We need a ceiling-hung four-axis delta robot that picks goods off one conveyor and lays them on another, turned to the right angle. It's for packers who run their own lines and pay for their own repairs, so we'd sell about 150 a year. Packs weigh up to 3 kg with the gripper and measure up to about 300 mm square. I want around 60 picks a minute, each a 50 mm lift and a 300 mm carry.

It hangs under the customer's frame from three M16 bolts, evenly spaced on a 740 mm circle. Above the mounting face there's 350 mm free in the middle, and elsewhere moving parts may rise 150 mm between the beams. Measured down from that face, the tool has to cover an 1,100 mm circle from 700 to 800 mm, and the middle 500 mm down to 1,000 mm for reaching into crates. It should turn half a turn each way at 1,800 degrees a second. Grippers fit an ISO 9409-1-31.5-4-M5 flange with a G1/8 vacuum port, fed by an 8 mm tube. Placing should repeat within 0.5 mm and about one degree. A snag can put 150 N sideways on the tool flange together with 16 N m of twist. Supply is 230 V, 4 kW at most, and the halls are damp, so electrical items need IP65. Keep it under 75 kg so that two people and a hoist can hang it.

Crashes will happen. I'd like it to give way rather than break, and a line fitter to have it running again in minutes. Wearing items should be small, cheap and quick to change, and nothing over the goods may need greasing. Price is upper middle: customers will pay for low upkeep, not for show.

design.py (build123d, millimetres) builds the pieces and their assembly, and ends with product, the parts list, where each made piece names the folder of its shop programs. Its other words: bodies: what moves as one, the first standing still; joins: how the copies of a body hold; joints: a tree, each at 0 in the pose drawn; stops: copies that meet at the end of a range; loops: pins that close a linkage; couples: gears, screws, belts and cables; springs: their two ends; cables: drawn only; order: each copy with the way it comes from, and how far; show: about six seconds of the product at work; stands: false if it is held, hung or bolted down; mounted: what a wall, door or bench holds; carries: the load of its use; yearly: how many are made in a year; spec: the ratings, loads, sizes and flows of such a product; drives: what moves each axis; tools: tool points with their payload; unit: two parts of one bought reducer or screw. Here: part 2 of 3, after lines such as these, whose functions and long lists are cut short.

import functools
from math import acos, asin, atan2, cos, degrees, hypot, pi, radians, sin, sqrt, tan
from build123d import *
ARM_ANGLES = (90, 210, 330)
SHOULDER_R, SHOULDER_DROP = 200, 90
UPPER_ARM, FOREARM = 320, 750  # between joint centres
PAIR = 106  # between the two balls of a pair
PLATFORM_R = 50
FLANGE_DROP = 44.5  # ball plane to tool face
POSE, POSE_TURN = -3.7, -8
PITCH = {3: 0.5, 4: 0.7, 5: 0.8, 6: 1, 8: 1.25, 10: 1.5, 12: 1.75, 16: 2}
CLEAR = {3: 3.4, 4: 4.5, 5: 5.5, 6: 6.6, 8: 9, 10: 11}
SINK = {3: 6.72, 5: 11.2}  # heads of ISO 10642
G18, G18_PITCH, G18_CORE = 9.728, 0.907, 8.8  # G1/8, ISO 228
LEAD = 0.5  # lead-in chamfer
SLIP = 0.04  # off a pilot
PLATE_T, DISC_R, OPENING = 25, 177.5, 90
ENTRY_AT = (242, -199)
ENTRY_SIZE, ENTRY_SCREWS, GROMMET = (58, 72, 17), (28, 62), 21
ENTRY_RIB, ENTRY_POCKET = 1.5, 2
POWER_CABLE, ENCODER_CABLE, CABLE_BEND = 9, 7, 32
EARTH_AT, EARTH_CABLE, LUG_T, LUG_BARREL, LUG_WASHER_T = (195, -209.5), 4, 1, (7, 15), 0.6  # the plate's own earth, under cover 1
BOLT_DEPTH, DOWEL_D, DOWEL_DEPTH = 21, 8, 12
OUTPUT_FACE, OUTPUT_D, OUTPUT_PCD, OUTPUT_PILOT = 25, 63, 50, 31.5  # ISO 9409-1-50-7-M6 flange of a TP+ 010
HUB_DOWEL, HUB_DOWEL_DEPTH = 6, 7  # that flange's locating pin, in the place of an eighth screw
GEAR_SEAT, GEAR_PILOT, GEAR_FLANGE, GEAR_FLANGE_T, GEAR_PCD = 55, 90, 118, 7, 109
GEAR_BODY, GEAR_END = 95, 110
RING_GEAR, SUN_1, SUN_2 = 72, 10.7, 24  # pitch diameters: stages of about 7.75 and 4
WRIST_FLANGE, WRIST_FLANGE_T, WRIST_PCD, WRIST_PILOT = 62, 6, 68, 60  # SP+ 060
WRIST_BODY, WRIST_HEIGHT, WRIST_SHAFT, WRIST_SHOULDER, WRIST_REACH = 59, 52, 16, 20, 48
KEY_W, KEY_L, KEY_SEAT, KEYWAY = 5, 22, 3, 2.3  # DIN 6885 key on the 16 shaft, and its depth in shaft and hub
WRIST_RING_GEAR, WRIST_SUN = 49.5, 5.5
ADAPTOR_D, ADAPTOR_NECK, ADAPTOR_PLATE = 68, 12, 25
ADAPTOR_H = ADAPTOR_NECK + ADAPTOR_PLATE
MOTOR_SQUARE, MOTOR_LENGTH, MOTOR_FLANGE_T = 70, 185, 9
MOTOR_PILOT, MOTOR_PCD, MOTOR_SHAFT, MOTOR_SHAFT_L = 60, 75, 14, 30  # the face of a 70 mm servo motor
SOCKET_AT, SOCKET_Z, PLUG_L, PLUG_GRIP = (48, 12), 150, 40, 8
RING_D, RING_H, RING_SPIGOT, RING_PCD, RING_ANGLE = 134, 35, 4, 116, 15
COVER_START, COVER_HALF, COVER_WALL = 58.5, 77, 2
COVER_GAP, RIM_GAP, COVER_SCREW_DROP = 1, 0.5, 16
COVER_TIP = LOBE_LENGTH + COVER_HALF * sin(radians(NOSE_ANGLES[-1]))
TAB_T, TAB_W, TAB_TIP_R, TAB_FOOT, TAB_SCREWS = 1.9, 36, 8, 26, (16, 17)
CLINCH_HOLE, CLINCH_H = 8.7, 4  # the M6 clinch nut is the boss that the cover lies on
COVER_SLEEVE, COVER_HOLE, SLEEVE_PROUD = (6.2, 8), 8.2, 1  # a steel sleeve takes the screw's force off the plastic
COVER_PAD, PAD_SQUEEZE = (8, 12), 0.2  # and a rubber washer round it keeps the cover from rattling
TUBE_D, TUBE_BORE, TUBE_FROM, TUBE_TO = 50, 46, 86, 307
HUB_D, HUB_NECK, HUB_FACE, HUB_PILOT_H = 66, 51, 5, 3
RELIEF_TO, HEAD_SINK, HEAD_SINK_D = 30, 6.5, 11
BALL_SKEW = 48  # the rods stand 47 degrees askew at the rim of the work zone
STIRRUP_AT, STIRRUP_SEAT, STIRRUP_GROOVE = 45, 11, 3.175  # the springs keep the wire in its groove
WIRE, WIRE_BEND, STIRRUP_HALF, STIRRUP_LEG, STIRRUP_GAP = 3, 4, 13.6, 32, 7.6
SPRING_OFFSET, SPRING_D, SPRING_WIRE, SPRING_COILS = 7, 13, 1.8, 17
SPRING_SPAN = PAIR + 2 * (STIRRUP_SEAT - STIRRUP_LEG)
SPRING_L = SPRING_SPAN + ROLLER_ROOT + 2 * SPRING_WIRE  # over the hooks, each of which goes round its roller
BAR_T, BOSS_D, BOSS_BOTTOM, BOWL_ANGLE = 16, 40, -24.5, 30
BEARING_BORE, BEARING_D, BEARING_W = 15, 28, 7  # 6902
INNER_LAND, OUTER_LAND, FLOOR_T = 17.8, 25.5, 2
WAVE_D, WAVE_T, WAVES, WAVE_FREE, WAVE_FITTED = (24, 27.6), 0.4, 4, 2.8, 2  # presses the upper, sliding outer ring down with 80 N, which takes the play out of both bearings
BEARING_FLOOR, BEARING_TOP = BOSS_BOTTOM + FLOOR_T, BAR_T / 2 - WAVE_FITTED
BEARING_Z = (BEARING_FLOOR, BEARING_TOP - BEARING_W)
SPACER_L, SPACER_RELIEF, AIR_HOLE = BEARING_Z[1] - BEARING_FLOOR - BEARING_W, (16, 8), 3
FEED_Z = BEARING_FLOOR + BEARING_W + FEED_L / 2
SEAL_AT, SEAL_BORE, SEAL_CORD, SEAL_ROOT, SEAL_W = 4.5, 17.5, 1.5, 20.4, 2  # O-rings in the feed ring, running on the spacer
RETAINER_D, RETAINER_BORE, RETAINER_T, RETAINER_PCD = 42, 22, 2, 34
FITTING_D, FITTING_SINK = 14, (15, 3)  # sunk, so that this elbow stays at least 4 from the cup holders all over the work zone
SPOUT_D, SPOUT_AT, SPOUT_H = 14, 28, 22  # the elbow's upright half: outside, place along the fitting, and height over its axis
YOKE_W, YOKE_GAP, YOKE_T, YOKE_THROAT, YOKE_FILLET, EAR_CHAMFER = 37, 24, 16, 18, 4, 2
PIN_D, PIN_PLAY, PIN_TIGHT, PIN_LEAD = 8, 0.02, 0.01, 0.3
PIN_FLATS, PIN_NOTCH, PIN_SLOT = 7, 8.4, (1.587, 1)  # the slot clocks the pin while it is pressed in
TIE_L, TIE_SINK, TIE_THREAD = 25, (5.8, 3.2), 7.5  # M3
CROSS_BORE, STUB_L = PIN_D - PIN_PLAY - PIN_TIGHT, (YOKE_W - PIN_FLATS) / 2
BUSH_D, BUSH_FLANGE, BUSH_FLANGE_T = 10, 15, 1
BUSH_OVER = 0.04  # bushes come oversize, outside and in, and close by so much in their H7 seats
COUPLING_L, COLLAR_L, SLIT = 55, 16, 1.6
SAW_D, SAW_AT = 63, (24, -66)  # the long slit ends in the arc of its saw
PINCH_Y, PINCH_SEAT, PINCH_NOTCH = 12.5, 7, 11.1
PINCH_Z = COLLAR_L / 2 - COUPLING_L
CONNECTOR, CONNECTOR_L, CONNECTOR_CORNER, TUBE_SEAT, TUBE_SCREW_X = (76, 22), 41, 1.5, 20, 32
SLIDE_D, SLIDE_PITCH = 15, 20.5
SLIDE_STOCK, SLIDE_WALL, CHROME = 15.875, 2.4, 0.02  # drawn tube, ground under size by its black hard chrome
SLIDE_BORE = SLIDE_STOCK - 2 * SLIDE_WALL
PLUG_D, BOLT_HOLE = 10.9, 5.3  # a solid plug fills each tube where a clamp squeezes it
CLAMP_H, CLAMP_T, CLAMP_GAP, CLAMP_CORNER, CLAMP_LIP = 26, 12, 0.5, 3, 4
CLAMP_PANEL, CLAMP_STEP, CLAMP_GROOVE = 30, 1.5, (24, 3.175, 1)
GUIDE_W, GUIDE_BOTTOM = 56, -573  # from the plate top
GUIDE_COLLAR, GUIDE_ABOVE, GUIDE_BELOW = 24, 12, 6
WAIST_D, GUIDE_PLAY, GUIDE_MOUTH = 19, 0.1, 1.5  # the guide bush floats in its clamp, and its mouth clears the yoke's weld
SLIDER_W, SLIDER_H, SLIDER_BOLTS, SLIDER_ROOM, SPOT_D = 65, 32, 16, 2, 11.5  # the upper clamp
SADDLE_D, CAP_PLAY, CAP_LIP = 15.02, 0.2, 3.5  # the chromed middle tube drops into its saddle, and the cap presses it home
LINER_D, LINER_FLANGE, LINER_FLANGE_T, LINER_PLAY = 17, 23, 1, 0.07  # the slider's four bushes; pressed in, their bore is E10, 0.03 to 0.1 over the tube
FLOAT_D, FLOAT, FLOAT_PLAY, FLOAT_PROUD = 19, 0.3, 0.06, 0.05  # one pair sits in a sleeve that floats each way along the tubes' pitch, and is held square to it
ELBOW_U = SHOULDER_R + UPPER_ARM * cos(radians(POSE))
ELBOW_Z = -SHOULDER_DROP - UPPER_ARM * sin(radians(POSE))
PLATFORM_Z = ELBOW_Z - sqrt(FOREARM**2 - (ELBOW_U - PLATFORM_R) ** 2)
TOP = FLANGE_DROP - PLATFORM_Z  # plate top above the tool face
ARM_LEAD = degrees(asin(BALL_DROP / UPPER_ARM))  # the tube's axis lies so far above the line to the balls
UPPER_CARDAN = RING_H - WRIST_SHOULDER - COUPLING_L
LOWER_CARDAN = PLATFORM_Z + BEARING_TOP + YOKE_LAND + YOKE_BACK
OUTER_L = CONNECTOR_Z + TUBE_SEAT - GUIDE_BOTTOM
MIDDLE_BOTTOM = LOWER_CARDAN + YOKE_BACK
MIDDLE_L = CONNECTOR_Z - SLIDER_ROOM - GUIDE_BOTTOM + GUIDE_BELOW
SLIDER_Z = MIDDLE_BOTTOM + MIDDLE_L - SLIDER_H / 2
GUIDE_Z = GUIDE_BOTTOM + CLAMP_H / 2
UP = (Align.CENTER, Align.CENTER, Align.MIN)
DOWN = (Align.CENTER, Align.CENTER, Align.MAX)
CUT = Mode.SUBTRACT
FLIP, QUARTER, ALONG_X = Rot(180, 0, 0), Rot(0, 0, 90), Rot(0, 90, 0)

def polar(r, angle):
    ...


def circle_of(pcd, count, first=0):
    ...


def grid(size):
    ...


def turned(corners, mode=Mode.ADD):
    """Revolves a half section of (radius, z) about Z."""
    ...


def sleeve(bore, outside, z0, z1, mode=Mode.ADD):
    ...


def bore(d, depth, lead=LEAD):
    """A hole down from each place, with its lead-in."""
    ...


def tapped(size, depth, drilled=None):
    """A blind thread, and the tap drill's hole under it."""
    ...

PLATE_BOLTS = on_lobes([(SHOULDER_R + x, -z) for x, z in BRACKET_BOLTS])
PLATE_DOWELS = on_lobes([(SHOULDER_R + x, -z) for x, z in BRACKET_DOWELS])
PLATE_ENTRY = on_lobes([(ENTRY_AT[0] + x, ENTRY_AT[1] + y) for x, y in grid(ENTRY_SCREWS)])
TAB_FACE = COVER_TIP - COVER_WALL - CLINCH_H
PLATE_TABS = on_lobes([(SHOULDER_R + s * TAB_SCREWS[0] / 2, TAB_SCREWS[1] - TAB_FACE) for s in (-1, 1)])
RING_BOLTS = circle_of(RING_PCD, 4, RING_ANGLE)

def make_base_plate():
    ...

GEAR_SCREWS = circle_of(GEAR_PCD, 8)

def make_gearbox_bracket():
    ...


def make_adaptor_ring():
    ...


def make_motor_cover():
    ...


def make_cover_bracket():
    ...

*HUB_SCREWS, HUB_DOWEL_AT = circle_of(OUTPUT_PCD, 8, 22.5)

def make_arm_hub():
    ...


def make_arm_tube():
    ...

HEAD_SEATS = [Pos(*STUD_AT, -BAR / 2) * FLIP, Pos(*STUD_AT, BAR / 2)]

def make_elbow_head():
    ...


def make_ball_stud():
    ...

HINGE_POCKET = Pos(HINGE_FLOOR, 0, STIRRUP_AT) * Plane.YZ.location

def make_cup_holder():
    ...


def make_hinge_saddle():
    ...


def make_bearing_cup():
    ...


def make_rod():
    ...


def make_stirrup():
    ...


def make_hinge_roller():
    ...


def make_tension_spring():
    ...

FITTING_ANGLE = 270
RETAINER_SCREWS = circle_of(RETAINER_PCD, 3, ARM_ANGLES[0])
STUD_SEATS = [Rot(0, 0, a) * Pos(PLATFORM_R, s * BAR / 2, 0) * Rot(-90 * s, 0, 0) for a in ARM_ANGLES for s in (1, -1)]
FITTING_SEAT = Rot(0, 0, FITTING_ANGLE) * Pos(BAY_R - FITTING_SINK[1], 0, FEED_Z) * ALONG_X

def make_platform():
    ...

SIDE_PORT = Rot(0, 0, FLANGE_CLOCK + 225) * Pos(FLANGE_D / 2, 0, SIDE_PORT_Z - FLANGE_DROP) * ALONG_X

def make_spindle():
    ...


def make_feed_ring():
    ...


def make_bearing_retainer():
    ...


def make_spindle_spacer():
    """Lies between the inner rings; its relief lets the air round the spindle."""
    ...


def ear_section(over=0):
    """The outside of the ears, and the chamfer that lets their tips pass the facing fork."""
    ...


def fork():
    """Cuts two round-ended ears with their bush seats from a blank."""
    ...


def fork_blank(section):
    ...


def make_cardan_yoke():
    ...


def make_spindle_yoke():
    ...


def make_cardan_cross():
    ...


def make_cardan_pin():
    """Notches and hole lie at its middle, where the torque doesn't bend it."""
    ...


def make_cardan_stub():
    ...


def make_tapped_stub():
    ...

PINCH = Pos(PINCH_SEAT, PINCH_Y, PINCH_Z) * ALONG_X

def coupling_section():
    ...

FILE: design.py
def make_shaft_clamp():
    """The upper fork, in one piece with a keyed, slit collar that is pushed up to the gearbox shaft's shoulder."""
    with BuildPart() as clamp:
        fork_blank(coupling_section())
        fork()
        with Locations(Pos(0, 0, -COUPLING_L) * FLIP):
            bore(WRIST_SHAFT, COUPLING_L)
        Box(KEY_W, WRIST_SHAFT / 2 + KEYWAY, COUPLING_L, align=(Align.CENTER, Align.MAX, Align.MAX), mode=CUT)
        with Locations((0, 0, COLLAR_L - COUPLING_L)):
            Box(2 * YOKE_W, YOKE_W, SLIT, align=(Align.CENTER, Align.MIN, Align.MIN), mode=CUT)
        with Locations((0, *SAW_AT)):
            Cylinder(SAW_D / 2, SLIT, rotation=(0, 90, 0), mode=CUT)
        with BuildSketch(Plane.YZ.offset(PINCH_SEAT)):
            with Locations((PINCH_Y + YOKE_W / 2, PINCH_Z)):
                SlotCenterToCenter(YOKE_W, PINCH_NOTCH)
        extrude(amount=YOKE_W, mode=CUT)
        with Locations(PINCH):
            bore(CLEAR[6], PINCH_SEAT, 0)
            bore(6, YOKE_W, 0)
    return clamp.part


TUBES_AT = [(-SLIDE_PITCH, 0), (SLIDE_PITCH, 0)]
TUBE_SCREWS = [Pos(s * TUBE_SCREW_X, -CONNECTOR[1] / 2, TUBE_SEAT / 2 - CONNECTOR_L) * Rot(90, 0, 0) for s in (-1, 1)]


def connector_outline():
    with BuildSketch() as shape:
        Rectangle(*CONNECTOR)
        chamfer(shape.vertices(), CONNECTOR_CORNER)
    return shape.sketch


def make_top_connector():
    """A fork on a block whose two slit sockets grip the outer tubes."""
    with BuildPart() as connector:
        extrude(Pos(0, 0, -CONNECTOR_L) * connector_outline(), CONNECTOR_L + YOKE_T / 2 + 1)
        turned([(YOKE_W / 2, -YOKE_THROAT), *ear_section(2), (CONNECTOR[0], YOKE_T), (CONNECTOR[0], -YOKE_THROAT)], CUT)
        fork()
        with Locations(*[Pos(x, y, -CONNECTOR_L) * FLIP for x, y in TUBES_AT]):
            bore(SLIDE_D, TUBE_SEAT)
        with PolarLocations(SLIDE_PITCH, 2):
            Box(CONNECTOR[0], SLIT, CONNECTOR_L, align=(Align.MIN, Align.CENTER, Align.MAX), mode=CUT)
        with Locations(*TUBE_SCREWS):
            bore(CLEAR[5], CONNECTOR[1] / 2, 0)
            bore(5, CONNECTOR[1], 0)
    return connector.part


GUIDE_BOLTS = [(x, 0) for x, _ in TUBES_AT]
SLIDER_BOLTS_AT = [(0, s * SLIDER_BOLTS / 2) for s in (-1, 1)]
# length, and the heights of the bolt holes
OUTER_TUBE = OUTER_L, [CLAMP_H / 2]
MIDDLE_TUBE = MIDDLE_L, [MIDDLE_L - SLIDER_H / 2 + z for _, z in SLIDER_BOLTS_AT]
OUTER_PLUG = CLAMP_H, [CLAMP_H / 2]
MIDDLE_PLUG = SLIDER_H, [SLIDER_H / 2 + z for _, z in SLIDER_BOLTS_AT]


def bolt_holes(heights):
    with Locations(*[(0, 0, z) for z in heights]):
        Cylinder(BOLT_HOLE / 2, 2 * SLIDE_D, rotation=(90, 0, 0), mode=CUT)


def slide_tube(length, holes):
    with BuildPart() as tube:
        sleeve(SLIDE_BORE, SLIDE_D - 2 * CHROME, 0, length)
        bolt_holes(holes)
    return tube.part


def make_outer_tube():
    return slide_tube(*OUTER_TUBE)


def make_middle_tube():
    return slide_tube(*MIDDLE_TUBE)


def plug_section(length):
    r = PLUG_D / 2
    return [(r - LEAD, 0), (r, LEAD), (r, length - LEAD), (r - LEAD, length)]


def tube_plug(length, holes):
    with BuildPart() as plug:
        turned([(0, 0), *plug_section(length), (0, length)])
        bolt_holes(holes)
    return plug.part


def make_tube_plug():
    return tube_plug(*OUTER_PLUG)


def make_middle_plug():
    return tube_plug(*MIDDLE_PLUG)


def clamp_outline():
    """Half the guide clamp, on the -y side of the three tubes."""
    with BuildSketch() as shape:
        with Locations((0, -CLAMP_GAP)):
            Rectangle(GUIDE_W, CLAMP_T - CLAMP_GAP, align=(Align.CENTER, Align.MAX))
        chamfer(shape.vertices().group_by(Axis.Y)[0], CLAMP_CORNER)
        Circle(WAIST_D / 2, mode=CUT)
        with Locations(*TUBES_AT):
            Circle(SLIDE_D / 2, mode=CUT)
        with Locations(*[(s * (SLIDE_PITCH + GUIDE_W / 4), 0) for s in (-1, 1)]):
            Rectangle(GUIDE_W / 2, 2 * CLAMP_LIP, mode=CUT)
    return shape.sketch


def make_guide_clamp():
    with BuildPart() as half:
        extrude(clamp_outline(), CLAMP_H / 2, both=True)
        with BuildSketch(Plane.XZ.offset(CLAMP_T)):
            Rectangle(GUIDE_W, CLAMP_H)
            Rectangle(CLAMP_PANEL, CLAMP_H, mode=CUT)
        extrude(amount=-CLAMP_STEP, mode=CUT)
        with BuildSketch(Plane.XZ.offset(CLAMP_T)):
            SlotOverall(*CLAMP_GROOVE[:2])
        extrude(amount=-CLAMP_GROOVE[2], mode=CUT)
        with Locations(*[Pos(x, -CLAMP_T, z) * Rot(90, 0, 0) for x, z in GUIDE_BOLTS]):
            bore(CLEAR[5], CLAMP_T, 0)
    return half.part


def slider_outline():
    """The middle tube goes in from the -y side."""
    with BuildSketch() as shape:
        SlotOverall(SLIDER_W, 2 * CLAMP_T)
        Circle(SADDLE_D / 2, mode=CUT)
        Rectangle(SADDLE_D, CLAMP_T, align=(Align.CENTER, Align.MAX), mode=CUT)
    return shape.sketch


def float_window():
    with BuildSketch() as shape:
        with Locations(TUBES_AT[1]):
            SlotCenterToCenter(2 * FLOAT, FLOAT_D + FLOAT_PLAY)
    return shape.sketch


def make_slider_clamp():
    """A closed bore for one pair of bushes and a closed window for the other's sleeve; the bolts squeeze neither."""
    with BuildPart() as slider:
        extrude(slider_outline(), SLIDER_H / 2, both=True)
        extrude(float_window(), SLIDER_H / 2, both=True, mode=CUT)
        chamfer([e for end in (0, -1) for e in slider.faces().sort_by(Axis.Z)[end].inner_wires()[0].edges()], LEAD)
        with Locations(*[side * Pos(*TUBES_AT[0], SLIDER_H / 2) for side in (Location(), FLIP)]):
            bore(LINER_D, SLIDER_H / 2)
        with Locations(*[Pos(x, CLAMP_T, z) * Rot(-90, 0, 0) for x, z in SLIDER_BOLTS_AT]):
            bore(BOLT_HOLE, CLAMP_T, 0)
            bore(SPOT_D, CLAMP_STEP, 0)
    return slider.part


FLOAT_END, FLOAT_LEAD = SLIDER_H / 2 + FLOAT_PROUD, 0.3


def make_floating_sleeve():
    """A little longer than the slider, so that the flanges of its bushes keep it in and leave it free."""
    with BuildPart() as carrier:
        Cylinder(FLOAT_D / 2, 2 * FLOAT_END)
        chamfer(carrier.edges().filter_by(GeomType.CIRCLE), FLOAT_LEAD)
        with Locations(*[side * Pos(0, 0, FLOAT_END) for side in (Location(), FLIP)]):
            bore(LINER_D, FLOAT_END, FLOAT_LEAD)
    return carrier.part


def cap_outline():
    with BuildSketch() as shape:
        with Locations((0, -CAP_LIP)):
            Rectangle(SLIDE_D - CAP_PLAY, CLAMP_T - CLAMP_STEP - CAP_LIP, align=(Align.CENTER, Align.MAX))
        Circle(SADDLE_D / 2, mode=CUT)
    return shape.sketch


def make_slider_cap():
    with BuildPart() as cap:
        extrude(cap_outline(), SLIDER_H / 2, both=True)
        bolt_holes([z for _, z in SLIDER_BOLTS_AT])
    return cap.part


GUIDE_BORE = SLIDE_D + GUIDE_PLAY


def spool_section():
    r, waist, end = GUIDE_COLLAR / 2, (WAIST_D - GUIDE_PLAY) / 2, CLAMP_H / 2
    low, high = -end - GUIDE_BELOW, end + GUIDE_ABOVE
    return [(r - LEAD, low), (r, low + LEAD), (r, -end), (waist, -end), (waist, end), (r, end), (r, high - LEAD), (r - LEAD, high)]


def make_guide_bush():
    section, r = spool_section(), GUIDE_BORE / 2
    (_, low), (_, high) = section[0], section[-1]
    with BuildPart() as bush:
        turned([*section, (r + LEAD, high), (r, high - LEAD), (r, low + GUIDE_MOUTH), (r + GUIDE_MOUTH, low)])
    return bush.part


# ================================================================ bought units
def ring_of(bore_d, outside, z0, z1):
    with BuildPart() as ring:
        sleeve(bore_d, outside, z0, z1)
    return ring.part


def stepped(*steps, start):
    """Corners of a turned outline: (diameter, up to z) after (diameter, up to z)."""
    corners = []
    for d, z in steps:
        corners += [(d / 2, start), (d / 2, z)]
        start = z
    return corners


def make_arm_gearbox_housing():
    back = GEAR_SEAT + GEAR_FLANGE_T
    with BuildPart() as housing:
        outside = stepped((86, 45), (GEAR_PILOT - SLIP, GEAR_SEAT), (GEAR_FLANGE, back), (GEAR_BODY, 78), (GEAR_BODY - 3, 81), (GEAR_BODY, 92), (GEAR_BODY - 3, 95), (GEAR_BODY, GEAR_END), start=36.5)
        inside = stepped((80, 65), (RING_GEAR, 105), (44, GEAR_END), start=36.5)
        turned(outside + inside[::-1])
        with Locations(*[(x, y, back) for x, y in GEAR_SCREWS]):
            bore(CLEAR[5], GEAR_FLANGE_T, 0)
    return housing.part


def planet_places(ring, sun):
    return circle_of((ring + sun) / 2, 3)


def make_arm_gearbox_output():
    with BuildPart() as output:
        turned([(0, OUTPUT_FACE), *stepped((OUTPUT_D, 66), start=OUTPUT_FACE), (0, 66)])
        with Locations(*[(x, y, 66) for x, y in planet_places(RING_GEAR, SUN_2)]):
            Cylinder(5, 18, align=UP)
        with Locations((0, 0, 66)):
            bore(6.2, 8, 0)
        with Locations(Pos(0, 0, OUTPUT_FACE) * FLIP):
            bore(OUTPUT_PILOT, 6)
        with Locations(*[Pos(x, y, OUTPUT_FACE) * FLIP for x, y in HUB_SCREWS]):
            tapped(6, 13)
        with Locations(Pos(*HUB_DOWEL_AT, OUTPUT_FACE) * FLIP):
            bore(HUB_DOWEL, HUB_DOWEL_DEPTH, 0.3)
    return output.part


def make_arm_gearbox_carrier():
    with BuildPart() as carrier:
        turned([(3.2, 67), *stepped((SUN_2 - 0.2, 85), (62, 90), start=67), (3.2, 90)])
        with Locations(*[(x, y, 90) for x, y in planet_places(RING_GEAR, SUN_1)]):
            Cylinder(5, 13, align=UP)
    return carrier.part


def make_planet(ring, sun, z0, z1, pin=10):
    return ring_of(pin, (ring - sun) / 2 - 0.2, z0, z1)


INPUT_SCREW = Pos(-11.5, -4, -ADAPTOR_PLATE / 2) * Rot(90, 0, 0)
ADAPTOR_PORT = INPUT_SCREW * Pos(0, 0, MOTOR_SQUARE / 2 - 4)


def input_hub(*steps, start):
    """Sun shaft and clamp hub, from the motor's face."""
    with BuildPart() as hub:
        turned([(0, start), *stepped(*steps, (25, -24), (36, -4), start=start), (MOTOR_SHAFT / 2, -4), (MOTOR_SHAFT / 2, -MOTOR_SHAFT_L - 1), (0, -MOTOR_SHAFT_L - 1)])
        Box(20, 1.5, 24, align=(Align.MAX, Align.CENTER, Align.MAX), mode=CUT)
        with Locations(INPUT_SCREW):
            Cylinder(4.5, 20, align=UP, mode=CUT)
            bore(CLEAR[5], 4, 0)
            bore(5, 20, 0)
    return hub.part


def make_arm_gearbox_input():
    face = GEAR_END + ADAPTOR_H
    return input_hub((6, 91 - face), (SUN_1 - 0.2, 106 - face), start=60 - face)


def make_wrist_gearbox_input():
    return input_hub((WRIST_SUN - 0.2, -ADAPTOR_H - 2), start=-ADAPTOR_H - 25)


MOTOR_SCREWS = circle_of(MOTOR_PCD, 4, 45)


def make_motor_adaptor():
    with BuildPart() as adaptor:
        with BuildSketch() as square:
            Rectangle(MOTOR_SQUARE, MOTOR_SQUARE)
            chamfer(square.vertices(), 4)
        extrude(amount=-ADAPTOR_PLATE)
        chamfer(adaptor.edges().group_by(Axis.Z)[-1], 1)
        Cylinder(ADAPTOR_D / 2, ADAPTOR_H, align=DOWN)
        bore(MOTOR_PILOT, 4)
        bore(42, ADAPTOR_H, 0)
        with Locations(*MOTOR_SCREWS):
            tapped(5, 13)
        with Locations(ADAPTOR_PORT):
            bore(14, 2, 0)
            bore(10, MOTOR_SQUARE / 2 - 4, 0)
    return adaptor.part


def make_adaptor_plug():
    with BuildPart() as plug:
        turned([(0, -10), *stepped((10, -2), (13.5, 0), start=-10), (0, 0)])
        hexagon(5, -5, 0, CUT)
    return plug.part


WRIST_CORNERS = circle_of(WRIST_PCD, 4, 45)


def make_wrist_gearbox_housing():
    with BuildPart() as housing:
        with BuildSketch():
            RectangleRounded(WRIST_FLANGE, WRIST_FLANGE, 5)
        extrude(amount=WRIST_FLANGE_T)
        outside = stepped((WRIST_PILOT - SLIP, 0), (WRIST_BODY - 2, 20), (WRIST_BODY, 35), (WRIST_BODY - 2, 37), (WRIST_BODY, 41), (WRIST_BODY + 3, 45), (ADAPTOR_D, WRIST_HEIGHT), start=-18)
        turned([(0, -18), *outside, (0, WRIST_HEIGHT)])
        turned([(0, -18), *stepped((47, 24), (WRIST_RING_GEAR, 50), (42, WRIST_HEIGHT), start=-18), (0, WRIST_HEIGHT)], CUT)
        with Locations(*[(x, y, WRIST_FLANGE_T) for x, y in WRIST_CORNERS]):
            bore(CLEAR[5], WRIST_FLANGE_T, 0)
    return housing.part


def make_wrist_key():
    with BuildPart() as key:
        with BuildSketch(Plane.YZ.offset(KEY_SEAT - WRIST_SHAFT / 2)):
            with Locations((0, 2 + KEY_L / 2 - WRIST_REACH)):
                SlotOverall(KEY_L, KEY_W, rotation=90)
        extrude(amount=-KEY_W)
    return key.part


def make_wrist_gearbox_output():
    with BuildPart() as output:
        turned([(0, -WRIST_REACH), (WRIST_SHAFT / 2 - LEAD, -WRIST_REACH), *stepped((WRIST_SHAFT, -WRIST_SHOULDER), (25, 25), (45, 33), start=LEAD - WRIST_REACH), (0, 33)])
        add(make_wrist_key(), mode=CUT)
        with Locations(*[(x, y, 33) for x, y in planet_places(WRIST_RING_GEAR, WRIST_SUN)]):
            Cylinder(4, 15, align=UP)
        with Locations((0, 0, 33)):
            bore(WRIST_SUN, 8, 0)
    return output.part


SOCKETS = [(SOCKET_AT[0], s * SOCKET_AT[1]) for s in (1, -1)]


def make_motor_case():
    with BuildPart() as case:
        with BuildSketch() as square:
            Rectangle(MOTOR_SQUARE, MOTOR_SQUARE)
            chamfer(square.vertices(), 4)
        extrude(amount=MOTOR_LENGTH)
        chamfer(case.edges().group_by(Axis.Z)[-1], 2)
        with BuildSketch(Plane.XY.offset(MOTOR_FLANGE_T)):
            with PolarLocations(MOTOR_PCD / 2 + 10, 4, 45):
                SlotCenterToCenter(20, 12)
        extrude(amount=MOTOR_LENGTH, mode=CUT)
        with BuildSketch(Plane.XY.offset(18)):  # cooling ribs
            with PolarLocations(MOTOR_SQUARE / 2, 4), GridLocations(0, 7, 1, 5):
                Rectangle(3, 3)
        extrude(amount=95, mode=CUT)
        Cylinder((MOTOR_PILOT - SLIP) / 2, 2.5, align=DOWN)
        turned([(0, -2.5), *stepped((16, 3), (35, 14), (60, 112), (32, 122), (58, MOTOR_LENGTH - 4), start=-2.5), (0, MOTOR_LENGTH - 4)], CUT)
        with Locations(*[(x, y, MOTOR_FLANGE_T) for x, y in MOTOR_SCREWS]):
            bore(CLEAR[5], MOTOR_FLANGE_T, 0)
        with Locations(*[(x, y, SOCKET_Z) for x, y in SOCKETS]):  # angled, keyed M17 sockets
            Cylinder(10, 24, align=UP)
            Box(SOCKET_AT[0] - MOTOR_SQUARE / 2 + 1, 20, 24, align=(Align.MAX, Align.CENTER, Align.MIN))
            Cylinder(8.5, 10, align=DOWN)
            Cylinder(6.5, 10, align=DOWN, mode=CUT)
            with Locations((5, 0, 0)):
                Box(2, 2, 10, align=(Align.MIN, Align.CENTER, Align.MAX))
    return case.part


def make_motor_rotor():
    with BuildPart() as rotor:
        turned([(0, -MOTOR_SHAFT_L), *stepped((MOTOR_SHAFT, -1), (15, 28), (35, 100), (12, 154), (6, 172), start=-MOTOR_SHAFT_L), (0, 172)])
    return rotor.part


def make_motor_encoder():
    with BuildPart() as encoder:
        turned([(0, 173), (3.2, 173), (3.2, 160), (22, 160), (22, 176), (29, 176), (29, 178), (0, 178)])
    return encoder.part


def make_motor_plug():
    with BuildPart() as plug:
        turned([(POWER_CABLE / 2, -PLUG_L), *stepped((15, 10 - PLUG_L), (18, -14), (21, 0), start=-PLUG_L), (8.5, 0), (8.5, -10), (6.4, -10), (6.4, 0), (0, 0), (0, PLUG_GRIP - PLUG_L), (POWER_CABLE / 2, PLUG_GRIP - PLUG_L)])
        with Locations((4.9, 0, 0)):
            Box(2, 2.2, 10, align=(Align.MIN, Align.CENTER, Align.MAX), mode=CUT)
    return plug.part


def make_entry_frame():
    """The split frame, with its seam, its ribbed top and the heads of the screws that draw it shut."""
    width, length, height = ENTRY_SIZE
    with BuildPart() as frame:
        Box(width, length, height, align=UP)
        chamfer(frame.edges().filter_by(Axis.Z), 0.8)
        Box(2 * GROMMET, 2 * GROMMET, height, align=UP, mode=CUT)
        Box(0.6, length, height, align=UP, mode=CUT)
        with Locations(*[(0, s * (length / 2 + GROMMET - 0.6) / 2, 0) for s in (-1, 1)]):
            Box(0.6, length / 2 - GROMMET - 0.6, height - 0.6, align=UP)
        with BuildSketch(Plane.XY.offset(height)):
            Rectangle(width - 2 * ENTRY_RIB, length - 2 * ENTRY_RIB)
            Rectangle(2 * (GROMMET + ENTRY_RIB), 2 * (GROMMET + ENTRY_RIB), mode=CUT)
            Rectangle(2 * ENTRY_RIB, length, mode=CUT)
            with GridLocations(0, GROMMET + ENTRY_RIB / 2, 1, 3):
                Rectangle(width, ENTRY_RIB, mode=CUT)
            with Locations(*grid(ENTRY_SCREWS)):
                Rectangle(8 + 2 * ENTRY_RIB, length / 2 - GROMMET + 2 * ENTRY_RIB, mode=CUT)
        extrude(amount=-ENTRY_POCKET, mode=CUT)
        with Locations(*[(x, y, height) for x, y in grid(ENTRY_SCREWS)]):
            bore(CLEAR[4], height, 0)
            bore(8, 4.5, 0)
        with Locations(*[Rot(0, 0, a) * Pos(width / 2, s * (GROMMET + 2), height / 2) * ALONG_X for s in (-1, 1) for a in (0, 180)]):
            bore(9, 3, 0)
            with Locations((0, 0, -0.5)):
                Cylinder(3.5, 2.5, align=DOWN)
                bore(3, 2, 0)
    return frame.part


def make_grommet(cable):
    with BuildPart() as grommet:
        Box(GROMMET, GROMMET, ENTRY_SIZE[2], align=UP)
        chamfer(grommet.edges().group_by(Axis.Z)[-1], 1)
        with Locations((0, 0, ENTRY_SIZE[2])):
            bore(cable or POWER_CABLE, ENTRY_SIZE[2] if cable else 3, 1)
    return grommet.part


def make_earth_lug():
    """A ring tongue, with its barrel along x."""
    r = EARTH_CABLE / 2 + LUG_T
    with BuildPart() as lug:
        sleeve(WASHER[5][0], WASHER[5][1], 0, LUG_T)
        with Locations((WASHER[5][0] / 2 + 1, 0, 0)):
            Box(LUG_BARREL[0], 2 * r - 1, LUG_T, align=(Align.MIN, Align.CENTER, Align.MIN))
        with Locations(Pos(LUG_BARREL[1], 0, r) * ALONG_X):
            Cylinder(r, LUG_BARREL[1] - LUG_BARREL[0], align=DOWN)
            bore(EARTH_CABLE + 0.2, LUG_BARREL[1] - LUG_BARREL[0], 0)
    return lug.part


def make_vacuum_fitting():
    """Round outside; a 5 mm key screws it in through its mouth."""
    with BuildPart() as fitting:
        turned([(0, -5.5), *stepped((G18, 0), (FITTING_D, 17), start=-5.5), (0, 17)])
        with Locations((0, 0, 17)):
            bore(10, 5, 0)
            bore(8, 15, 0)
        hexagon(5, -5.5, 17, CUT)
    return fitting.part


def make_release_collar():
    with BuildPart() as collar:
        turned([(4, 12), *stepped((10, 17), (13, 19.5), start=12), (4, 19.5)])
    return collar.part


SPOUT = Pos(-SPOUT_H, 0, SPOUT_AT) * Rot(0, -90, 0)


def make_vacuum_elbow():
    """Lies as the fitting does, with its stem in the fitting's mouth and its own mouth up."""
    with BuildPart() as elbow:
        turned([(0, 3), *stepped((8, SPOUT_AT), start=3), (0, SPOUT_AT)])
        with Locations(SPOUT):
            Cylinder(SPOUT_D / 2, SPOUT_H + SPOUT_D / 2, align=DOWN)
            bore(8, 17)
            bore(6, SPOUT_H + 2, 0)
        with Locations(Pos(0, 0, 3) * FLIP):
            bore(5, SPOUT_AT - 3, 0)
    return elbow.part


def make_cardan_bush():
    with BuildPart() as bush:
        r, start = (PIN_D + BUSH_OVER) / 2, YOKE_GAP / 2 - BUSH_FLANGE_T
        turned([(r, start), *stepped((BUSH_FLANGE, YOKE_GAP / 2), (BUSH_D + BUSH_OVER, YOKE_W / 2), start=start), (r, YOKE_W / 2)])
    return bush.part


def make_slider_bush():
    r, end = (SLIDE_D + LINER_PLAY + BUSH_OVER) / 2, SLIDER_H / 2
    with BuildPart() as bush:
        turned([(r, 0), *stepped((LINER_D + BUSH_OVER, end), (LINER_FLANGE, end + LINER_FLANGE_T), start=0), (r, end + LINER_FLANGE_T)])
    return bush.part


def make_bearing_outer_ring():
    """With the rubber seal that it carries on each side."""
    with BuildPart() as ring:
        sleeve(24, BEARING_D, 0, BEARING_W)
        for z in (0.3, BEARING_W - 0.9):
            sleeve(18.94, OUTER_LAND, z, z + 0.6)
    return ring.part


def make_wave_spring():
    rise, radius, width = WAVE_FITTED + 0.2 - WAVE_T, sum(WAVE_D) / 4, (WAVE_D[1] - WAVE_D[0]) / 2
    with BuildPart() as spring:
        for angle in range(5, 356, 5):
            with BuildSketch(Plane.XZ.rotated((0, 0, angle))):
                with Locations((radius, WAVE_T / 2 + rise * sin(radians(WAVES * angle / 2)) ** 2)):
                    Rectangle(width, WAVE_T)
        loft()
    return spring.part


def make_o_ring():
    with BuildPart() as ring:
        Torus((SEAL_BORE + SEAL_CORD) / 2, SEAL_CORD / 2)
    return ring.part


# ================================================================ standard parts
KEY = {3: 2.5, 4: 3, 5: 4, 6: 5}
CAP_HEAD = {3: 5.5, 4: 7, 5: 8.5, 6: 10}
HEX_HEAD = {5: (8, 3.5), 6: (10, 4), 10: (16, 6.4)}
BUTTON_HEAD = {5: (9.5, 2.75), 6: (10.5, 3.3)}
WASHER = {5: (5.3, 10, 1), 6: (6.4, 12, 1.6), 10: (10.5, 20, 2)}


def shank(size, length):
    return [(0, -length), (size / 2 - 0.5, -length), (size / 2, 0.5 - length)]


def hexagon(across, z0, z1, mode=Mode.ADD):
    with BuildSketch(Plane.XY.offset(z0)) as shape:
        RegularPolygon(across / 2, 6, major_radius=False)
    extrude(shape.sketch, z1 - z0, mode=mode)


def make_cap_screw(size, length):
    r = CAP_HEAD[size] / 2
    with BuildPart() as screw:
        turned([*shank(size, length), (size / 2, 0), (r, 0), (r, 0.9 * size), (0.9 * r, size), (0, size)])
        hexagon(KEY[size], 0.45 * size, size, CUT)
    return screw.part


def make_button_screw(size, length):
    d, h = BUTTON_HEAD[size]
    with BuildPart() as screw:
        turned([*shank(size, length), (size / 2, 0), (d / 2, 0), (d / 2, 0.15 * h), (0.4 * d, 0.6 * h), (0.24 * d, h), (0, h)])
        hexagon(KEY[size - 1], 0.35 * h, h, CUT)
    return screw.part


def make_countersunk_screw(size, length):
    with BuildPart() as screw:
        turned([*shank(size, length), (size / 2, (size - SINK[size]) / 2), (SINK[size] / 2, 0), (0, 0)])
        hexagon(KEY[size] * 0.78, -0.44 * size, 0, CUT)
    return screw.part


def make_hex_bolt(size, length):
    across, h = HEX_HEAD[size]
    with BuildPart() as bolt:
        hexagon(across, 0, h)
        turned([(0, 0), (across, 0), (across, h - across * 0.3), (across / 2, h), (0, h)], Mode.INTERSECT)
        turned([*shank(size, length), (size / 2, 0), (0, 0)])
    return bolt.part


def make_set_screw(size, length):
    with BuildPart() as screw:
        turned([*shank(size, length), (size / 2, 0), (0, 0)])
        hexagon(size / 2, -0.45 * size, 0, CUT)
    return screw.part


def make_lock_nut():
    with BuildPart() as nut:
        hexagon(HEX_HEAD[5][0], 0, 4.7)
        sleeve(5, 7.5, 4.7, 6.2)
        Cylinder(2.5, 5, align=UP, mode=CUT)
    return nut.part


def make_washer(size):
    inside, outside, thickness = WASHER[size]
    return ring_of(inside, outside, 0, thickness)


def make_clinch_nut():
    with BuildPart() as nut:
        turned([(3, -0.9), *stepped((CLINCH_HOLE, 0), (11, CLINCH_H), start=-0.9), (3, CLINCH_H)])
    return nut.part


def make_dowel(d, length):
    with BuildPart() as pin:
        turned([(0, 0), (0.4 * d, 0), (d / 2, d / 10), (d / 2, length - d / 10), (0.4 * d, length), (0, length)])
    return pin.part


# ================================================================ places
BASE = Pos(0, 0, TOP)
LOBES = [BASE * Rot(0, 0, a) for a in ARM_ANGLES]
SHOULDERS = [lobe * Pos(SHOULDER_R, 0, -SHOULDER_DROP) * Rot(90, 0, 0) for lobe in LOBES]
ARMS = [shoulder * Rot(0, 0, ARM_LEAD - POSE) for shoulder in SHOULDERS]
COVERS = [lobe * Pos(SHOULDER_R, 0, -PLATE_T) * Rot(0, 0, -90) for lobe in LOBES]
TABS = [cover * Pos(TAB_FACE, 0, 0) for cover in COVERS]
ENTRIES = [lobe * Pos(*ENTRY_AT, 0) for lobe in LOBES]
WRIST_GEAR = BASE * Pos(0, 0, RING_H) * Rot(0, 0, RING_ANGLE - 45)
ARM_MOTORS = [shoulder * Pos(0, 0, GEAR_END + ADAPTOR_H) for shoulder in SHOULDERS]
WRIST_FACE = WRIST_GEAR * Pos(0, 0, WRIST_HEIGHT + ADAPTOR_H)
MOTORS = [*ARM_MOTORS, WRIST_FACE * QUARTER]
ADAPTORS = [*[face * QUARTER for face in ARM_MOTORS], WRIST_FACE]
PLATFORM = BASE * Pos(0, 0, PLATFORM_Z)
SHAFT = BASE * Rot(0, 0, POSE_TURN)
SPINDLE = SHAFT * Pos(0, 0, PLATFORM_Z)
CARDANS = [SHAFT * Pos(0, 0, z) for z in (UPPER_CARDAN, LOWER_CARDAN)]
YOKES = [CARDANS[0] * QUARTER * FLIP, CARDANS[0], CARDANS[1] * FLIP, CARDANS[1] * QUARTER]
STUB_FORKS = (YOKES[0] * ALONG_X, YOKES[3] * Rot(0, -90, 0))  # z toward the head of the tie screw
WRIST_OUTPUT = SHAFT * Pos(0, 0, RING_H)
GUIDE, SLIDER = SHAFT * Pos(0, 0, GUIDE_Z), SHAFT * Pos(0, 0, SLIDER_Z)
CROSS_BOLTS = [GUIDE * Pos(x, 0, z) * Rot(90, 0, 0) for x, z in GUIDE_BOLTS] + [SLIDER * Pos(x, 0, z) * Rot(90, 0, 0) for x, z in SLIDER_BOLTS_AT]
EARTH = LOBES[0] * Pos(*EARTH_AT, -PLATE_T) * FLIP
GROMMETS = [(s * GROMMET / 2, t * GROMMET / 2) for s in (1, -1) for t in (-1, 1)]


def at(place, *point):
    return (place * Pos(*(point or (0, 0, 0)))).position


def way(place, *direction):
    return at(place, *direction) - at(place)


def holder_places():
    """Twelve ball centres: for each arm and each side, the elbow's and then the platform's."""
    for lobe in LOBES:
        for side in (1, -1):
            ends = at(lobe, ELBOW_U, side * PAIR / 2, ELBOW_Z), at(lobe, PLATFORM_R, side * PAIR / 2, PLATFORM_Z)
            for here, there in (ends, ends[::-1]):
                yield Plane(origin=here, x_dir=way(lobe, 0, side, 0), z_dir=there - here).location


HOLDERS = list(holder_places())
STIRRUPS = [holder * Pos(STIRRUP_SEAT, 0, STIRRUP_AT) for holder in HOLDERS]
HOOKS = [stirrup * Pos(-STIRRUP_LEG, s * SPRING_OFFSET, 0) for stirrup in STIRRUPS for s in (1, -1)]
SPRING_ENDS = [(4 * arm + end, s) for arm in range(3) for end in (0, 1) for s in (1, -1)]  # first stirrup and side of each spring

HEADS = [arm * Pos(TUBE_TO, 0, 0) for arm in ARMS]
ELBOW_STUDS = [head * seat for head in HEADS for seat in HEAD_SEATS]

if __name__ == "__main__":
    def copies(piece, places):
        return [place * piece for place in places]

    def each(frames, points, z=0, turn=Location()):
        return [frame * Pos(x, y, z) * turn for frame in frames for x, y in points]

    cover, adaptor = make_motor_cover(), make_motor_adaptor()
    small_screw, m5_washer, m6_washer = make_cap_screw(5, 16), make_washer(5), make_washer(6)
    clamp_face = CLAMP_T - CLAMP_STEP
    cover_screw = Pos(COVER_TIP + SLEEVE_PROUD, 0, -COVER_SCREW_DROP) * ALONG_X

    assembly = Compound(children=[
        BASE * make_base_plate(),  # Base plate-1
        *copies(make_gearbox_bracket(), SHOULDERS),  # Gearbox bracket
        *copies(make_dowel(DOWEL_D, 24), each([BASE], PLATE_DOWELS, -PLATE_T - DOWEL_DEPTH + 1)),  # Bracket dowel
        *copies(make_washer(10), each([BASE], PLATE_BOLTS)),  # Bracket washer
        *copies(make_hex_bolt(10, 45), each([BASE], PLATE_BOLTS, WASHER[10][2])),  # Bracket bolt
        *copies(make_arm_gearbox_housing(), SHOULDERS),  # Arm gearbox housing
        *copies(ring_of(OUTPUT_D, 80, 37, 42), SHOULDERS),  # Arm gearbox seal
        *copies(ring_of(OUTPUT_D + 0.04, 80, 0, 10), [shoulder * Pos(0, 0, z) for shoulder in SHOULDERS for z in (43, 55)]),  # Arm gearbox bearing
        *copies(make_arm_gearbox_output(), ARMS),  # Arm gearbox output
        *copies(make_planet(RING_GEAR, SUN_2, 67, 84), each(ARMS, planet_places(RING_GEAR, SUN_2))),  # Output planet
        *copies(make_arm_gearbox_carrier(), SHOULDERS),  # Arm gearbox carrier
        *copies(make_planet(RING_GEAR, SUN_1, 91, 103), each(SHOULDERS, planet_places(RING_GEAR, SUN_1))),  # Input planet
        *copies(make_arm_gearbox_input(), ADAPTORS[:3]),  # Arm gearbox input
        *copies(ring_of(25.04, 42, -36, -27), ARM_MOTORS),  # Arm input bearing
        *copies(adaptor, ADAPTORS[:3]),  # Arm motor adaptor
        *copies(small_screw, each(SHOULDERS, GEAR_SCREWS, GEAR_SEAT + GEAR_FLANGE_T)),  # Gearbox screw
        BASE * make_adaptor_ring(),  # Adaptor ring-1
        *copies(m6_washer, each([BASE], RING_BOLTS, RING_H)),  # Ring washer
        *copies(make_hex_bolt(6, 50), each([BASE], RING_BOLTS, RING_H + WASHER[6][2])),  # Ring bolt
        WRIST_GEAR * make_wrist_gearbox_housing(),  # Wrist gearbox housing-1
        WRIST_GEAR * ring_of(25, 47, -17, -11),  # Wrist gearbox seal-1
        *copies(ring_of(25.04, 47, 0, 12), [WRIST_GEAR * Pos(0, 0, z) for z in (-9, 12)]),  # Wrist gearbox bearing
        WRIST_OUTPUT * make_wrist_gearbox_output(),  # Wrist gearbox output-1
        WRIST_OUTPUT * make_wrist_key(),  # Wrist key-1
        *copies(make_planet(WRIST_RING_GEAR, WRIST_SUN, 34, 48, 8), each([WRIST_OUTPUT], planet_places(WRIST_RING_GEAR, WRIST_SUN))),  # Wrist planet
        WRIST_FACE * make_wrist_gearbox_input(),  # Wrist gearbox input-1
        WRIST_FACE * ring_of(25.04, 42, -36, -27),  # Wrist input bearing-1
        WRIST_FACE * adaptor,  # Wrist motor adaptor-1
        *copies(small_screw, each([WRIST_GEAR], WRIST_CORNERS, WRIST_FLANGE_T)),  # Wrist gearbox screw
        *copies(make_cap_screw(5, 12), [face * INPUT_SCREW for face in ADAPTORS]),  # Input screw
        *copies(make_adaptor_plug(), [face * ADAPTOR_PORT for face in ADAPTORS]),  # Adaptor plug
        *copies(make_motor_case(), MOTORS),  # Motor case
        *copies(ring_of(36, 60, 22, 106), MOTORS),  # Motor stator
        *copies(make_motor_rotor(), MOTORS),  # Motor rotor
        *copies(ring_of(15.04, 35, 3, 14), MOTORS),  # Motor front bearing
        *copies(ring_of(12.04, 32, 112, 122), MOTORS),  # Motor rear bearing
        *copies(ring_of(12.4, 58, 124, 152), MOTORS),  # Motor brake
        *copies(make_motor_encoder(), MOTORS),  # Motor encoder
        *copies(make_cap_screw(5, 20), each(MOTORS, MOTOR_SCREWS, MOTOR_FLANGE_T)),  # Motor screw
        *copies(make_motor_plug(), each(MOTORS, SOCKETS[:1], SOCKET_Z)),  # Power plug
        *copies(make_motor_plug(), each(MOTORS, SOCKETS[1:], SOCKET_Z)),  # Encoder plug
        *copies(make_entry_frame(), ENTRIES),  # Entry frame
        *copies(make_grommet(POWER_CABLE), each(ENTRIES, GROMMETS[:1])),  # Power grommet
        *copies(make_grommet(ENCODER_CABLE), each(ENTRIES, GROMMETS[1:2])),  # Encoder grommet
        ENTRIES[0] * Pos(*GROMMETS[2]) * make_grommet(EARTH_CABLE),  # Earth grommet-1
        *copies(make_grommet(0), each(ENTRIES, GROMMETS[2:])[1:]),  # Blank grommet
        EARTH * ring_of(*WASHER[5][:2], 0, LUG_WASHER_T),  # Earth washer-1
        EARTH * Pos(0, 0, LUG_WASHER_T) * make_earth_lug(),  # Earth lug-1
        EARTH * Pos(0, 0, LUG_WASHER_T + LUG_T) * make_cap_screw(5, 10),  # Earth screw-1
        *copies(make_cap_screw(4, 20), each([BASE], PLATE_ENTRY, ENTRY_SIZE[2] - 4.5)),  # Frame screw
        *copies(make_cover_bracket(), TABS),  # Cover bracket
        *copies(make_clinch_nut(), [tab * Pos(0, 0, -COVER_SCREW_DROP) * ALONG_X for tab in TABS]),  # Clinch nut
        *copies(make_button_screw(5, 10), each([BASE], PLATE_TABS, -PLATE_T - TAB_T, FLIP)),  # Tab screw
        *copies(cover, COVERS[:2]),  # Motor cover
        COVERS[2] * cover,  # Clear motor cover-1
        *copies(ring_of(*COVER_SLEEVE, -COVER_WALL - SLEEVE_PROUD, 0), [place * cover_screw for place in COVERS]),  # Cover sleeve
        *copies(ring_of(*COVER_PAD, -SLEEVE_PROUD - PAD_SQUEEZE, 0), [place * cover_screw for place in COVERS]),  # Cover pad
        *copies(m6_washer, [place * cover_screw for place in COVERS]),  # Cover washer
        *copies(make_button_screw(6, 12), [place * cover_screw * Pos(0, 0, WASHER[6][2]) for place in COVERS]),  # Cover screw
        *copies(make_arm_hub(), ARMS),  # Arm hub
        *copies(make_dowel(HUB_DOWEL, 12), each(ARMS, [HUB_DOWEL_AT], OUTPUT_FACE - HUB_DOWEL_DEPTH + 1)),  # Hub dowel
        *copies(make_cap_screw(6, 25), each(ARMS, HUB_SCREWS, HUB_FACE + HEAD_SINK, FLIP)),  # Hub screw
        *copies(make_arm_tube(), [arm * Pos(TUBE_FROM, 0, 0) * ALONG_X for arm in ARMS]),  # Arm tube
        *copies(make_elbow_head(), HEADS),  # Elbow head
        *copies(make_ball_stud(), ELBOW_STUDS + [PLATFORM * seat for seat in STUD_SEATS]),  # Ball stud
        *copies(make_rod(), HOLDERS[::2]),  # Rod
        *copies(make_cup_holder(), HOLDERS),  # Cup holder
        *copies(make_bearing_cup(), [holder * Rot(0, -90, 0) for holder in HOLDERS]),  # Bearing cup
        *copies(make_hinge_saddle(), [holder * HINGE_POCKET for holder in HOLDERS]),  # Hinge saddle
        *copies(make_stirrup(), STIRRUPS),  # Stirrup
        *copies(make_hinge_roller(), [hook * Rot(90, 0, 0) for hook in HOOKS]),  # Hinge roller
        *copies(make_tension_spring(), [STIRRUPS[k] * Pos(-STIRRUP_LEG - (SPRING_SPAN - SPRING_L) / 2, s * SPRING_OFFSET, 0) * Rot(0, -90, 0) for k, s in SPRING_ENDS]),  # Tension spring
        PLATFORM * make_platform(),  # Platform-1
        *copies(make_bearing_outer_ring(), [PLATFORM * Pos(0, 0, z) for z in BEARING_Z]),  # Bearing outer ring
        *copies(ring_of(BEARING_BORE, 18.9, 0, BEARING_W), [PLATFORM * Pos(0, 0, z) for z in BEARING_Z]),  # Bearing inner ring
        PLATFORM * Rot(0, 0, FITTING_ANGLE) * Pos(0, 0, FEED_Z) * make_feed_ring(),  # Feed ring-1
        *copies(make_o_ring(), [PLATFORM * Pos(0, 0, FEED_Z + s * SEAL_AT) for s in (-1, 1)]),  # Spindle seal
        PLATFORM * Pos(0, 0, BEARING_TOP) * make_wave_spring(),  # Wave spring-1
        PLATFORM * Pos(0, 0, BAR_T / 2) * make_bearing_retainer(),  # Bearing retainer-1
        *copies(make_countersunk_screw(3, 8), each([PLATFORM], RETAINER_SCREWS, BAR_T / 2 + RETAINER_T)),  # Retainer screw
        PLATFORM * FITTING_SEAT * make_vacuum_fitting(),  # Vacuum fitting-1
        PLATFORM * FITTING_SEAT * make_release_collar(),  # Release collar-1
        PLATFORM * FITTING_SEAT * make_vacuum_elbow(),  # Vacuum elbow-1
        SPINDLE * make_spindle(),  # Spindle-1
        SPINDLE * SIDE_PORT * Pos(0, 0, -0.5) * make_set_screw(5, 6),  # Port plug-1
        SPINDLE * Pos(0, 0, BEARING_Z[1] - SPACER_L / 2) * make_spindle_spacer(),  # Spindle spacer-1
        YOKES[0] * make_shaft_clamp(),  # Shaft clamp-1
        YOKES[0] * PINCH * make_cap_screw(6, 16),  # Pinch screw-1
        YOKES[1] * make_top_connector(),  # Top connector-1
        *copies(make_cap_screw(5, 20), [YOKES[1] * seat for seat in TUBE_SCREWS]),  # Tube screw
        YOKES[2] * make_cardan_yoke(),  # Cardan yoke-1
        YOKES[3] * make_spindle_yoke(),  # Spindle yoke-1
        YOKES[3] * Pos(0, 0, -YOKE_THROAT) * make_countersunk_screw(5, 12),  # Yoke screw-1
        *copies(make_cardan_bush(), [yoke * Rot(0, 90 * s, 0) for yoke in YOKES for s in (1, -1)]),  # Cardan bush
        *copies(make_cardan_cross(), CARDANS),  # Cardan cross
        *copies(make_cardan_pin(), [cardan * ALONG_X for cardan in CARDANS]),  # Cardan pin
        *copies(make_cardan_stub(), [axis * Pos(0, 0, PIN_FLATS / 2) for axis in STUB_FORKS]),  # Cardan stub
        *copies(make_tapped_stub(), [axis * FLIP * Pos(0, 0, PIN_FLATS / 2) for axis in STUB_FORKS]),  # Tapped stub
        *copies(make_cap_screw(3, TIE_L), [axis * Pos(0, 0, YOKE_W / 2 - TIE_SINK[1]) for axis in STUB_FORKS]),  # Tie screw
        *copies(make_outer_tube(), each([SHAFT], TUBES_AT, GUIDE_BOTTOM)),  # Outer tube
        *copies(make_tube_plug(), each([SHAFT], TUBES_AT, GUIDE_BOTTOM)),  # Tube plug
        SHAFT * Pos(0, 0, MIDDLE_BOTTOM) * make_middle_tube(),  # Middle tube-1
        SLIDER * Pos(0, 0, -SLIDER_H / 2) * make_middle_plug(),  # Middle plug-1
        *copies(make_guide_clamp(), [GUIDE, GUIDE * Rot(0, 0, 180)]),  # Guide clamp
        GUIDE * make_guide_bush(),  # Guide bush-1
        SLIDER * make_slider_clamp(),  # Slider clamp-1
        SLIDER * make_slider_cap(),  # Slider cap-1
        SLIDER * Pos(*TUBES_AT[1]) * make_floating_sleeve(),  # Floating sleeve-1
        *copies(make_slider_bush(), [side * Pos(x, y, z) for side in (SLIDER, SLIDER * FLIP) for (x, y), z in zip(TUBES_AT, (0, FLOAT_PROUD))]),  # Slider bush
        *copies(make_button_screw(5, 30), [bolt * Pos(0, 0, clamp_face) for bolt in CROSS_BOLTS]),  # Clamp bolt
        *copies(m5_washer, [bolt * FLIP * Pos(0, 0, clamp_face) for bolt in CROSS_BOLTS]),  # Clamp washer
        *copies(make_lock_nut(), [bolt * FLIP * Pos(0, 0, clamp_face + WASHER[5][2]) for bolt in CROSS_BOLTS]),  # Clamp nut
    ])

# ================================================================ the product
THREE = (1, 2, 3)
X, Y, Z, DOWNWARD = (1, 0, 0), (0, 1, 0), (0, 0, 1), (0, 0, -1)
BLACK, STEEL, WHITE = "#2b2b2b anodised aluminium", "stainless steel", "white plastic"
ARM_GEARBOX = "planetary gearbox TP+ 010, two stages, 31:1, flange output"
WRIST_GEARBOX = "planetary gearbox SP+ 060, one stage, 10:1, 16 mm shaft"
MOTOR = "AC servo motor 230 V 1 kW, 3.2 N m at 3000 rpm, 70 mm flange, 24 V brake, 17-bit absolute encoder, PTC thermal protector, IP65"
ENTRY = "split cable entry frame 72 x 58 with four grommets, IP65"
FITTING = "push-in fitting G1/8 for 8 mm tube"
SPINDLE_BEARING = "sealed stainless ball bearing S6902-2RS, 15 x 28 x 7, C0 2.2 kN, food-grade grease"


def nth(name, *numbers):
    return [f"{name}-{n}" for n in numbers]


def batch(name, count, k=1):
    """The k-th run of so many copies."""
    return nth(name, *range(count * (k - 1) + 1, count * k + 1))


def made(name, material, finish, **more):
    return {name: {"folder": name.lower().replace(" ", "_"), "material": material, "finish": finish, **more}}


def unit(name, grams, finish="steel", material="steel", **more):
    return {"bought": name, "grams": grams, "finish": finish, "material": material, **more}


def thread(d, pitch, place, start, end, male=False):
    return {"male": male, "d": d, "pitch": pitch, "from": at(place, 0, 0, start), "to": at(place, 0, 0, end)}


def female(size, points, z, depth):
    return [thread(size, PITCH[size], Pos(x, y), z, z + depth) for x, y in points]


def put(names, direction, travel):
    return {"put": [names] if isinstance(names, str) else names, "from": direction, "travel": travel}


def hinge(name, on, moves, place, axis, **more):
    return {"name": name, "type": "hinge", "on": on, "moves": moves, "at": at(place), "axis": way(place, *axis), **more}


def arm_gearbox(k):
    single = ("Arm gearbox housing", "Arm gearbox seal", "Arm gearbox output", "Arm gearbox carrier", "Arm gearbox input", "Arm input bearing", "Arm motor adaptor")
    return [f"{name}-{k}" for name in single] + batch("Arm gearbox bearing", 2, k) + batch("Output planet", 3, k) + batch("Input planet", 3, k)


def motor_steps(k):
    parts = [f"Motor {name}-{k}" for name in ("case", "stator", "rotor", "front bearing", "rear bearing", "brake", "encoder")]
    back, port = way(MOTORS[k - 1], *Z), way(ADAPTORS[k - 1] * ADAPTOR_PORT, *Z)
    fixing = [put(batch("Motor screw", 4, k), back, 25), put(f"Input screw-{k}", port, 45), put(f"Adaptor plug-{k}", port, 12)]
    return [put(parts, back, 35), *fixing, put([f"Power plug-{k}", f"Encoder plug-{k}"], -back, 12)]


def rod_name(n):
    return f"rod {(n + 1) // 2}{'ba'[n % 2]}"


def bush_steps(k):
    """Both bushes of a fork are pressed in from between its ears."""
    return [{"put": [f"Cardan bush-{2 * k - 1 + j}"], "path": [way(YOKES[k - 1], -s * 8, 0, 0), way(YOKES[k - 1], 0, 0, 20)]} for j, s in enumerate((1, -1))]


def pin_step(k):
    return put(f"Cardan pin-{k}", way(CARDANS[k - 1], *X), YOKE_W + 2)


def stub_steps(k):
    """Both stubs are pressed home on the pin's notches, and tied."""
    out = way(STUB_FORKS[k - 1], *Z)
    return [put(f"Tapped stub-{k}", -out, STUB_L + 2), put(f"Cardan stub-{k}", out, STUB_L + 2), put(f"Tie screw-{k}", out, TIE_L + 5)]


SPARE_GROMMETS = ["Earth grommet-1", *batch("Blank grommet", 5)]


def shoulder_steps(k):
    back = way(SHOULDERS[k - 1], *Z)
    return [
        put(arm_gearbox(k), back, 60), put(batch("Gearbox screw", 8, k), back, 20),
        *motor_steps(k),
        # each grommet is slit, laid round its cable and slid into the opened frame, which is then screwed shut
        put(f"Entry frame-{k}", Z, 20), *[put(name, Z, 20) for name in (f"Power grommet-{k}", f"Encoder grommet-{k}", *SPARE_GROMMETS[2 * k - 2 : 2 * k])],
        put(batch("Frame screw", 4, k), Z, 25),
        {"group": f"cover bracket {k}", "steps": [{"put": [f"Cover bracket-{k}"]}, put(f"Clinch nut-{k}", back, 5)]},
        put(f"@cover bracket {k}", DOWNWARD, 30), put(batch("Tab screw", 2, k), DOWNWARD, 15),
        {"put": [f"Motor cover-{k}" if k < 3 else "Clear motor cover-1"], "path": [back * 6, Vector(0, 0, -200)]},
        put(f"Cover sleeve-{k}", back, 5), put(f"Cover pad-{k}", back, 5), put(f"Cover washer-{k}", back, 5), put(f"Cover screw-{k}", back, 20),
    ]


def arm_steps(k):
    """The bonding jig takes the hub by its pilot and dowel and the head by its two balls, which sets them parallel to the shoulder axis."""
    along, side = way(ARMS[k - 1], *X), way(LOBES[k - 1], *Y)
    head = {"group": f"elbow head {k}", "steps": [{"put": [f"Elbow head-{k}"]}, put(f"Ball stud-{2 * k - 1}", side, 15), put(f"Ball stud-{2 * k}", -side, 15)]}
    bonded = [{"put": [f"Arm hub-{k}"]}, put(f"Hub dowel-{k}", -side, 10), put(f"Arm tube-{k}", along, 35), head, put(f"@elbow head {k}", along, 35)]
    return [{"group": f"upper arm {k}", "steps": bonded}, put(f"@upper arm {k}", side, 10), put(batch("Hub screw", 7, k), side, 60)]


def rod_steps(n):
    """The bonding jig takes both holders by their cup seats, which sets the rod's length and faces them the same way."""
    steps = [{"put": [f"Rod-{n}"]}]
    for h in (2 * n - 1, 2 * n):
        holder = HOLDERS[h - 1]
        rollers = [{"put": [f"Hinge roller-{2 * h - 1 + j}"], "path": [way(holder, 0, -s * SPRING_OFFSET, 0), way(holder, 0, 0, 12)]} for j, s in enumerate((1, -1))]
        steps += [put(f"Cup holder-{h}", way(holder, *DOWNWARD), 32), put(f"Bearing cup-{h}", way(holder, -1, 0, 0), 10), put(f"Hinge saddle-{h}", way(holder, *X), 8)]
        steps += [{"group": f"stirrup {h}", "steps": [{"put": [f"Stirrup-{h}"]}, *rollers]}, {"put": [f"@stirrup {h}"], "path": [way(holder, 2.5, 0, 0), way(holder, 0, 0, -65)]}]
    return [{"group": rod_name(n), "steps": steps}, put("@" + rod_name(n), way(HOLDERS[2 * n - 1], *X), 6.5)]


STIRRUP_SWING = (-1, 1, 1, -1)


def joint_angles(x, y, depth):
    """Joint values that put the tool face at x, y, so far below the plate top; the springs draw the stirrups into line."""
    angles = {}
    for k, a in enumerate(ARM_ANGLES):
        u, v = polar(hypot(x, y), degrees(atan2(y, x)) - a)
        out, down = u + PLATFORM_R - SHOULDER_R, depth - FLANGE_DROP - SHOULDER_DROP
        span = hypot(out, down)
        angles[f"shoulder {k + 1}"] = round(degrees(atan2(down, out) - acos((UPPER_ARM**2 + span**2 + v**2 - FOREARM**2) / (2 * UPPER_ARM * span))) - POSE, 1)
        skew = asin(v / FOREARM)
        for h, sign in enumerate(STIRRUP_SWING, 4 * k + 1):
            angles[f"stirrup {h}"] = round(sign * degrees(atan2(PAIR * sin(skew), PAIR * cos(skew) + 2 * STIRRUP_SEAT)), 1)
    return angles


def move(x, y, depth, turn, seconds):
    return {"move": {**joint_angles(x, y, depth), "axis 4": turn}, "seconds": seconds}


def lead(k, socket, d, finish):
    """From the motor's plug, round one bend and up: through the plate and its grommet, or beside motor 4 to the frame."""
    motor, (x, y), tail = MOTORS[k], SOCKETS[socket], SOCKET_Z - PLUG_L
    if k < 3:
        rising = [(at(ENTRIES[k], *GROMMETS[socket], z), Z) for z in (-PLATE_T, ENTRY_SIZE[2])]
    else:
        rising = [(at(motor, x, y, tail), DOWNWARD), (at(motor, x + CABLE_BEND, y, tail - CABLE_BEND), way(motor, *X))]
        rising += [(at(motor, x + 2 * CABLE_BEND, y, z), Z) for z in (tail, MOTOR_LENGTH)]
    points = [(at(motor, x, y, tail + PLUG_GRIP), way(motor, *DOWNWARD)), *rising]
    return {"d": d, "finish": finish, "through": [["base", *point] for point in points]}


def earth_lead():
    """From the lug's barrel along the plate, and up through the window and its grommet."""
    barrel, rise = LUG_WASHER_T + LUG_T + EARTH_CABLE / 2, [(at(ENTRIES[0], *GROMMETS[2], z), Z) for z in (-PLATE_T / 2, ENTRY_SIZE[2])]
    points = [*[(at(EARTH, x, 0, barrel), way(EARTH, *X)) for x in (LUG_BARREL[0] + 1, LUG_BARREL[1] + 5)], *rise]
    return {"d": EARTH_CABLE, "finish": "#9ab828 rubber", "through": [["base", *point] for point in points]}


WRIST_PARTS = ["Wrist gearbox housing-1", "Wrist gearbox seal-1", *batch("Wrist gearbox bearing", 2), "Wrist gearbox output-1", "Wrist key-1", *batch("Wrist planet", 3), "Wrist gearbox input-1", "Wrist input bearing-1", "Wrist motor adaptor-1"]
FORKS = ["Shaft clamp-1", "Top connector-1", "Cardan yoke-1", "Spindle yoke-1"]
FRONT = way(SHAFT, 0, -1, 0)
BALL_RANGE = {"tilt": [-BALL_SKEW, BALL_SKEW], "lean": [-BALL_SKEW, BALL_SKEW], "turn": [-110, 110]}
ADAPTOR_THREADS = [*female(5, MOTOR_SCREWS, 0, -13), thread(10, 1, ADAPTOR_PORT, -2, -14)]
INPUT_THREADS = [thread(5, PITCH[5], INPUT_SCREW, -4.75, -17)]
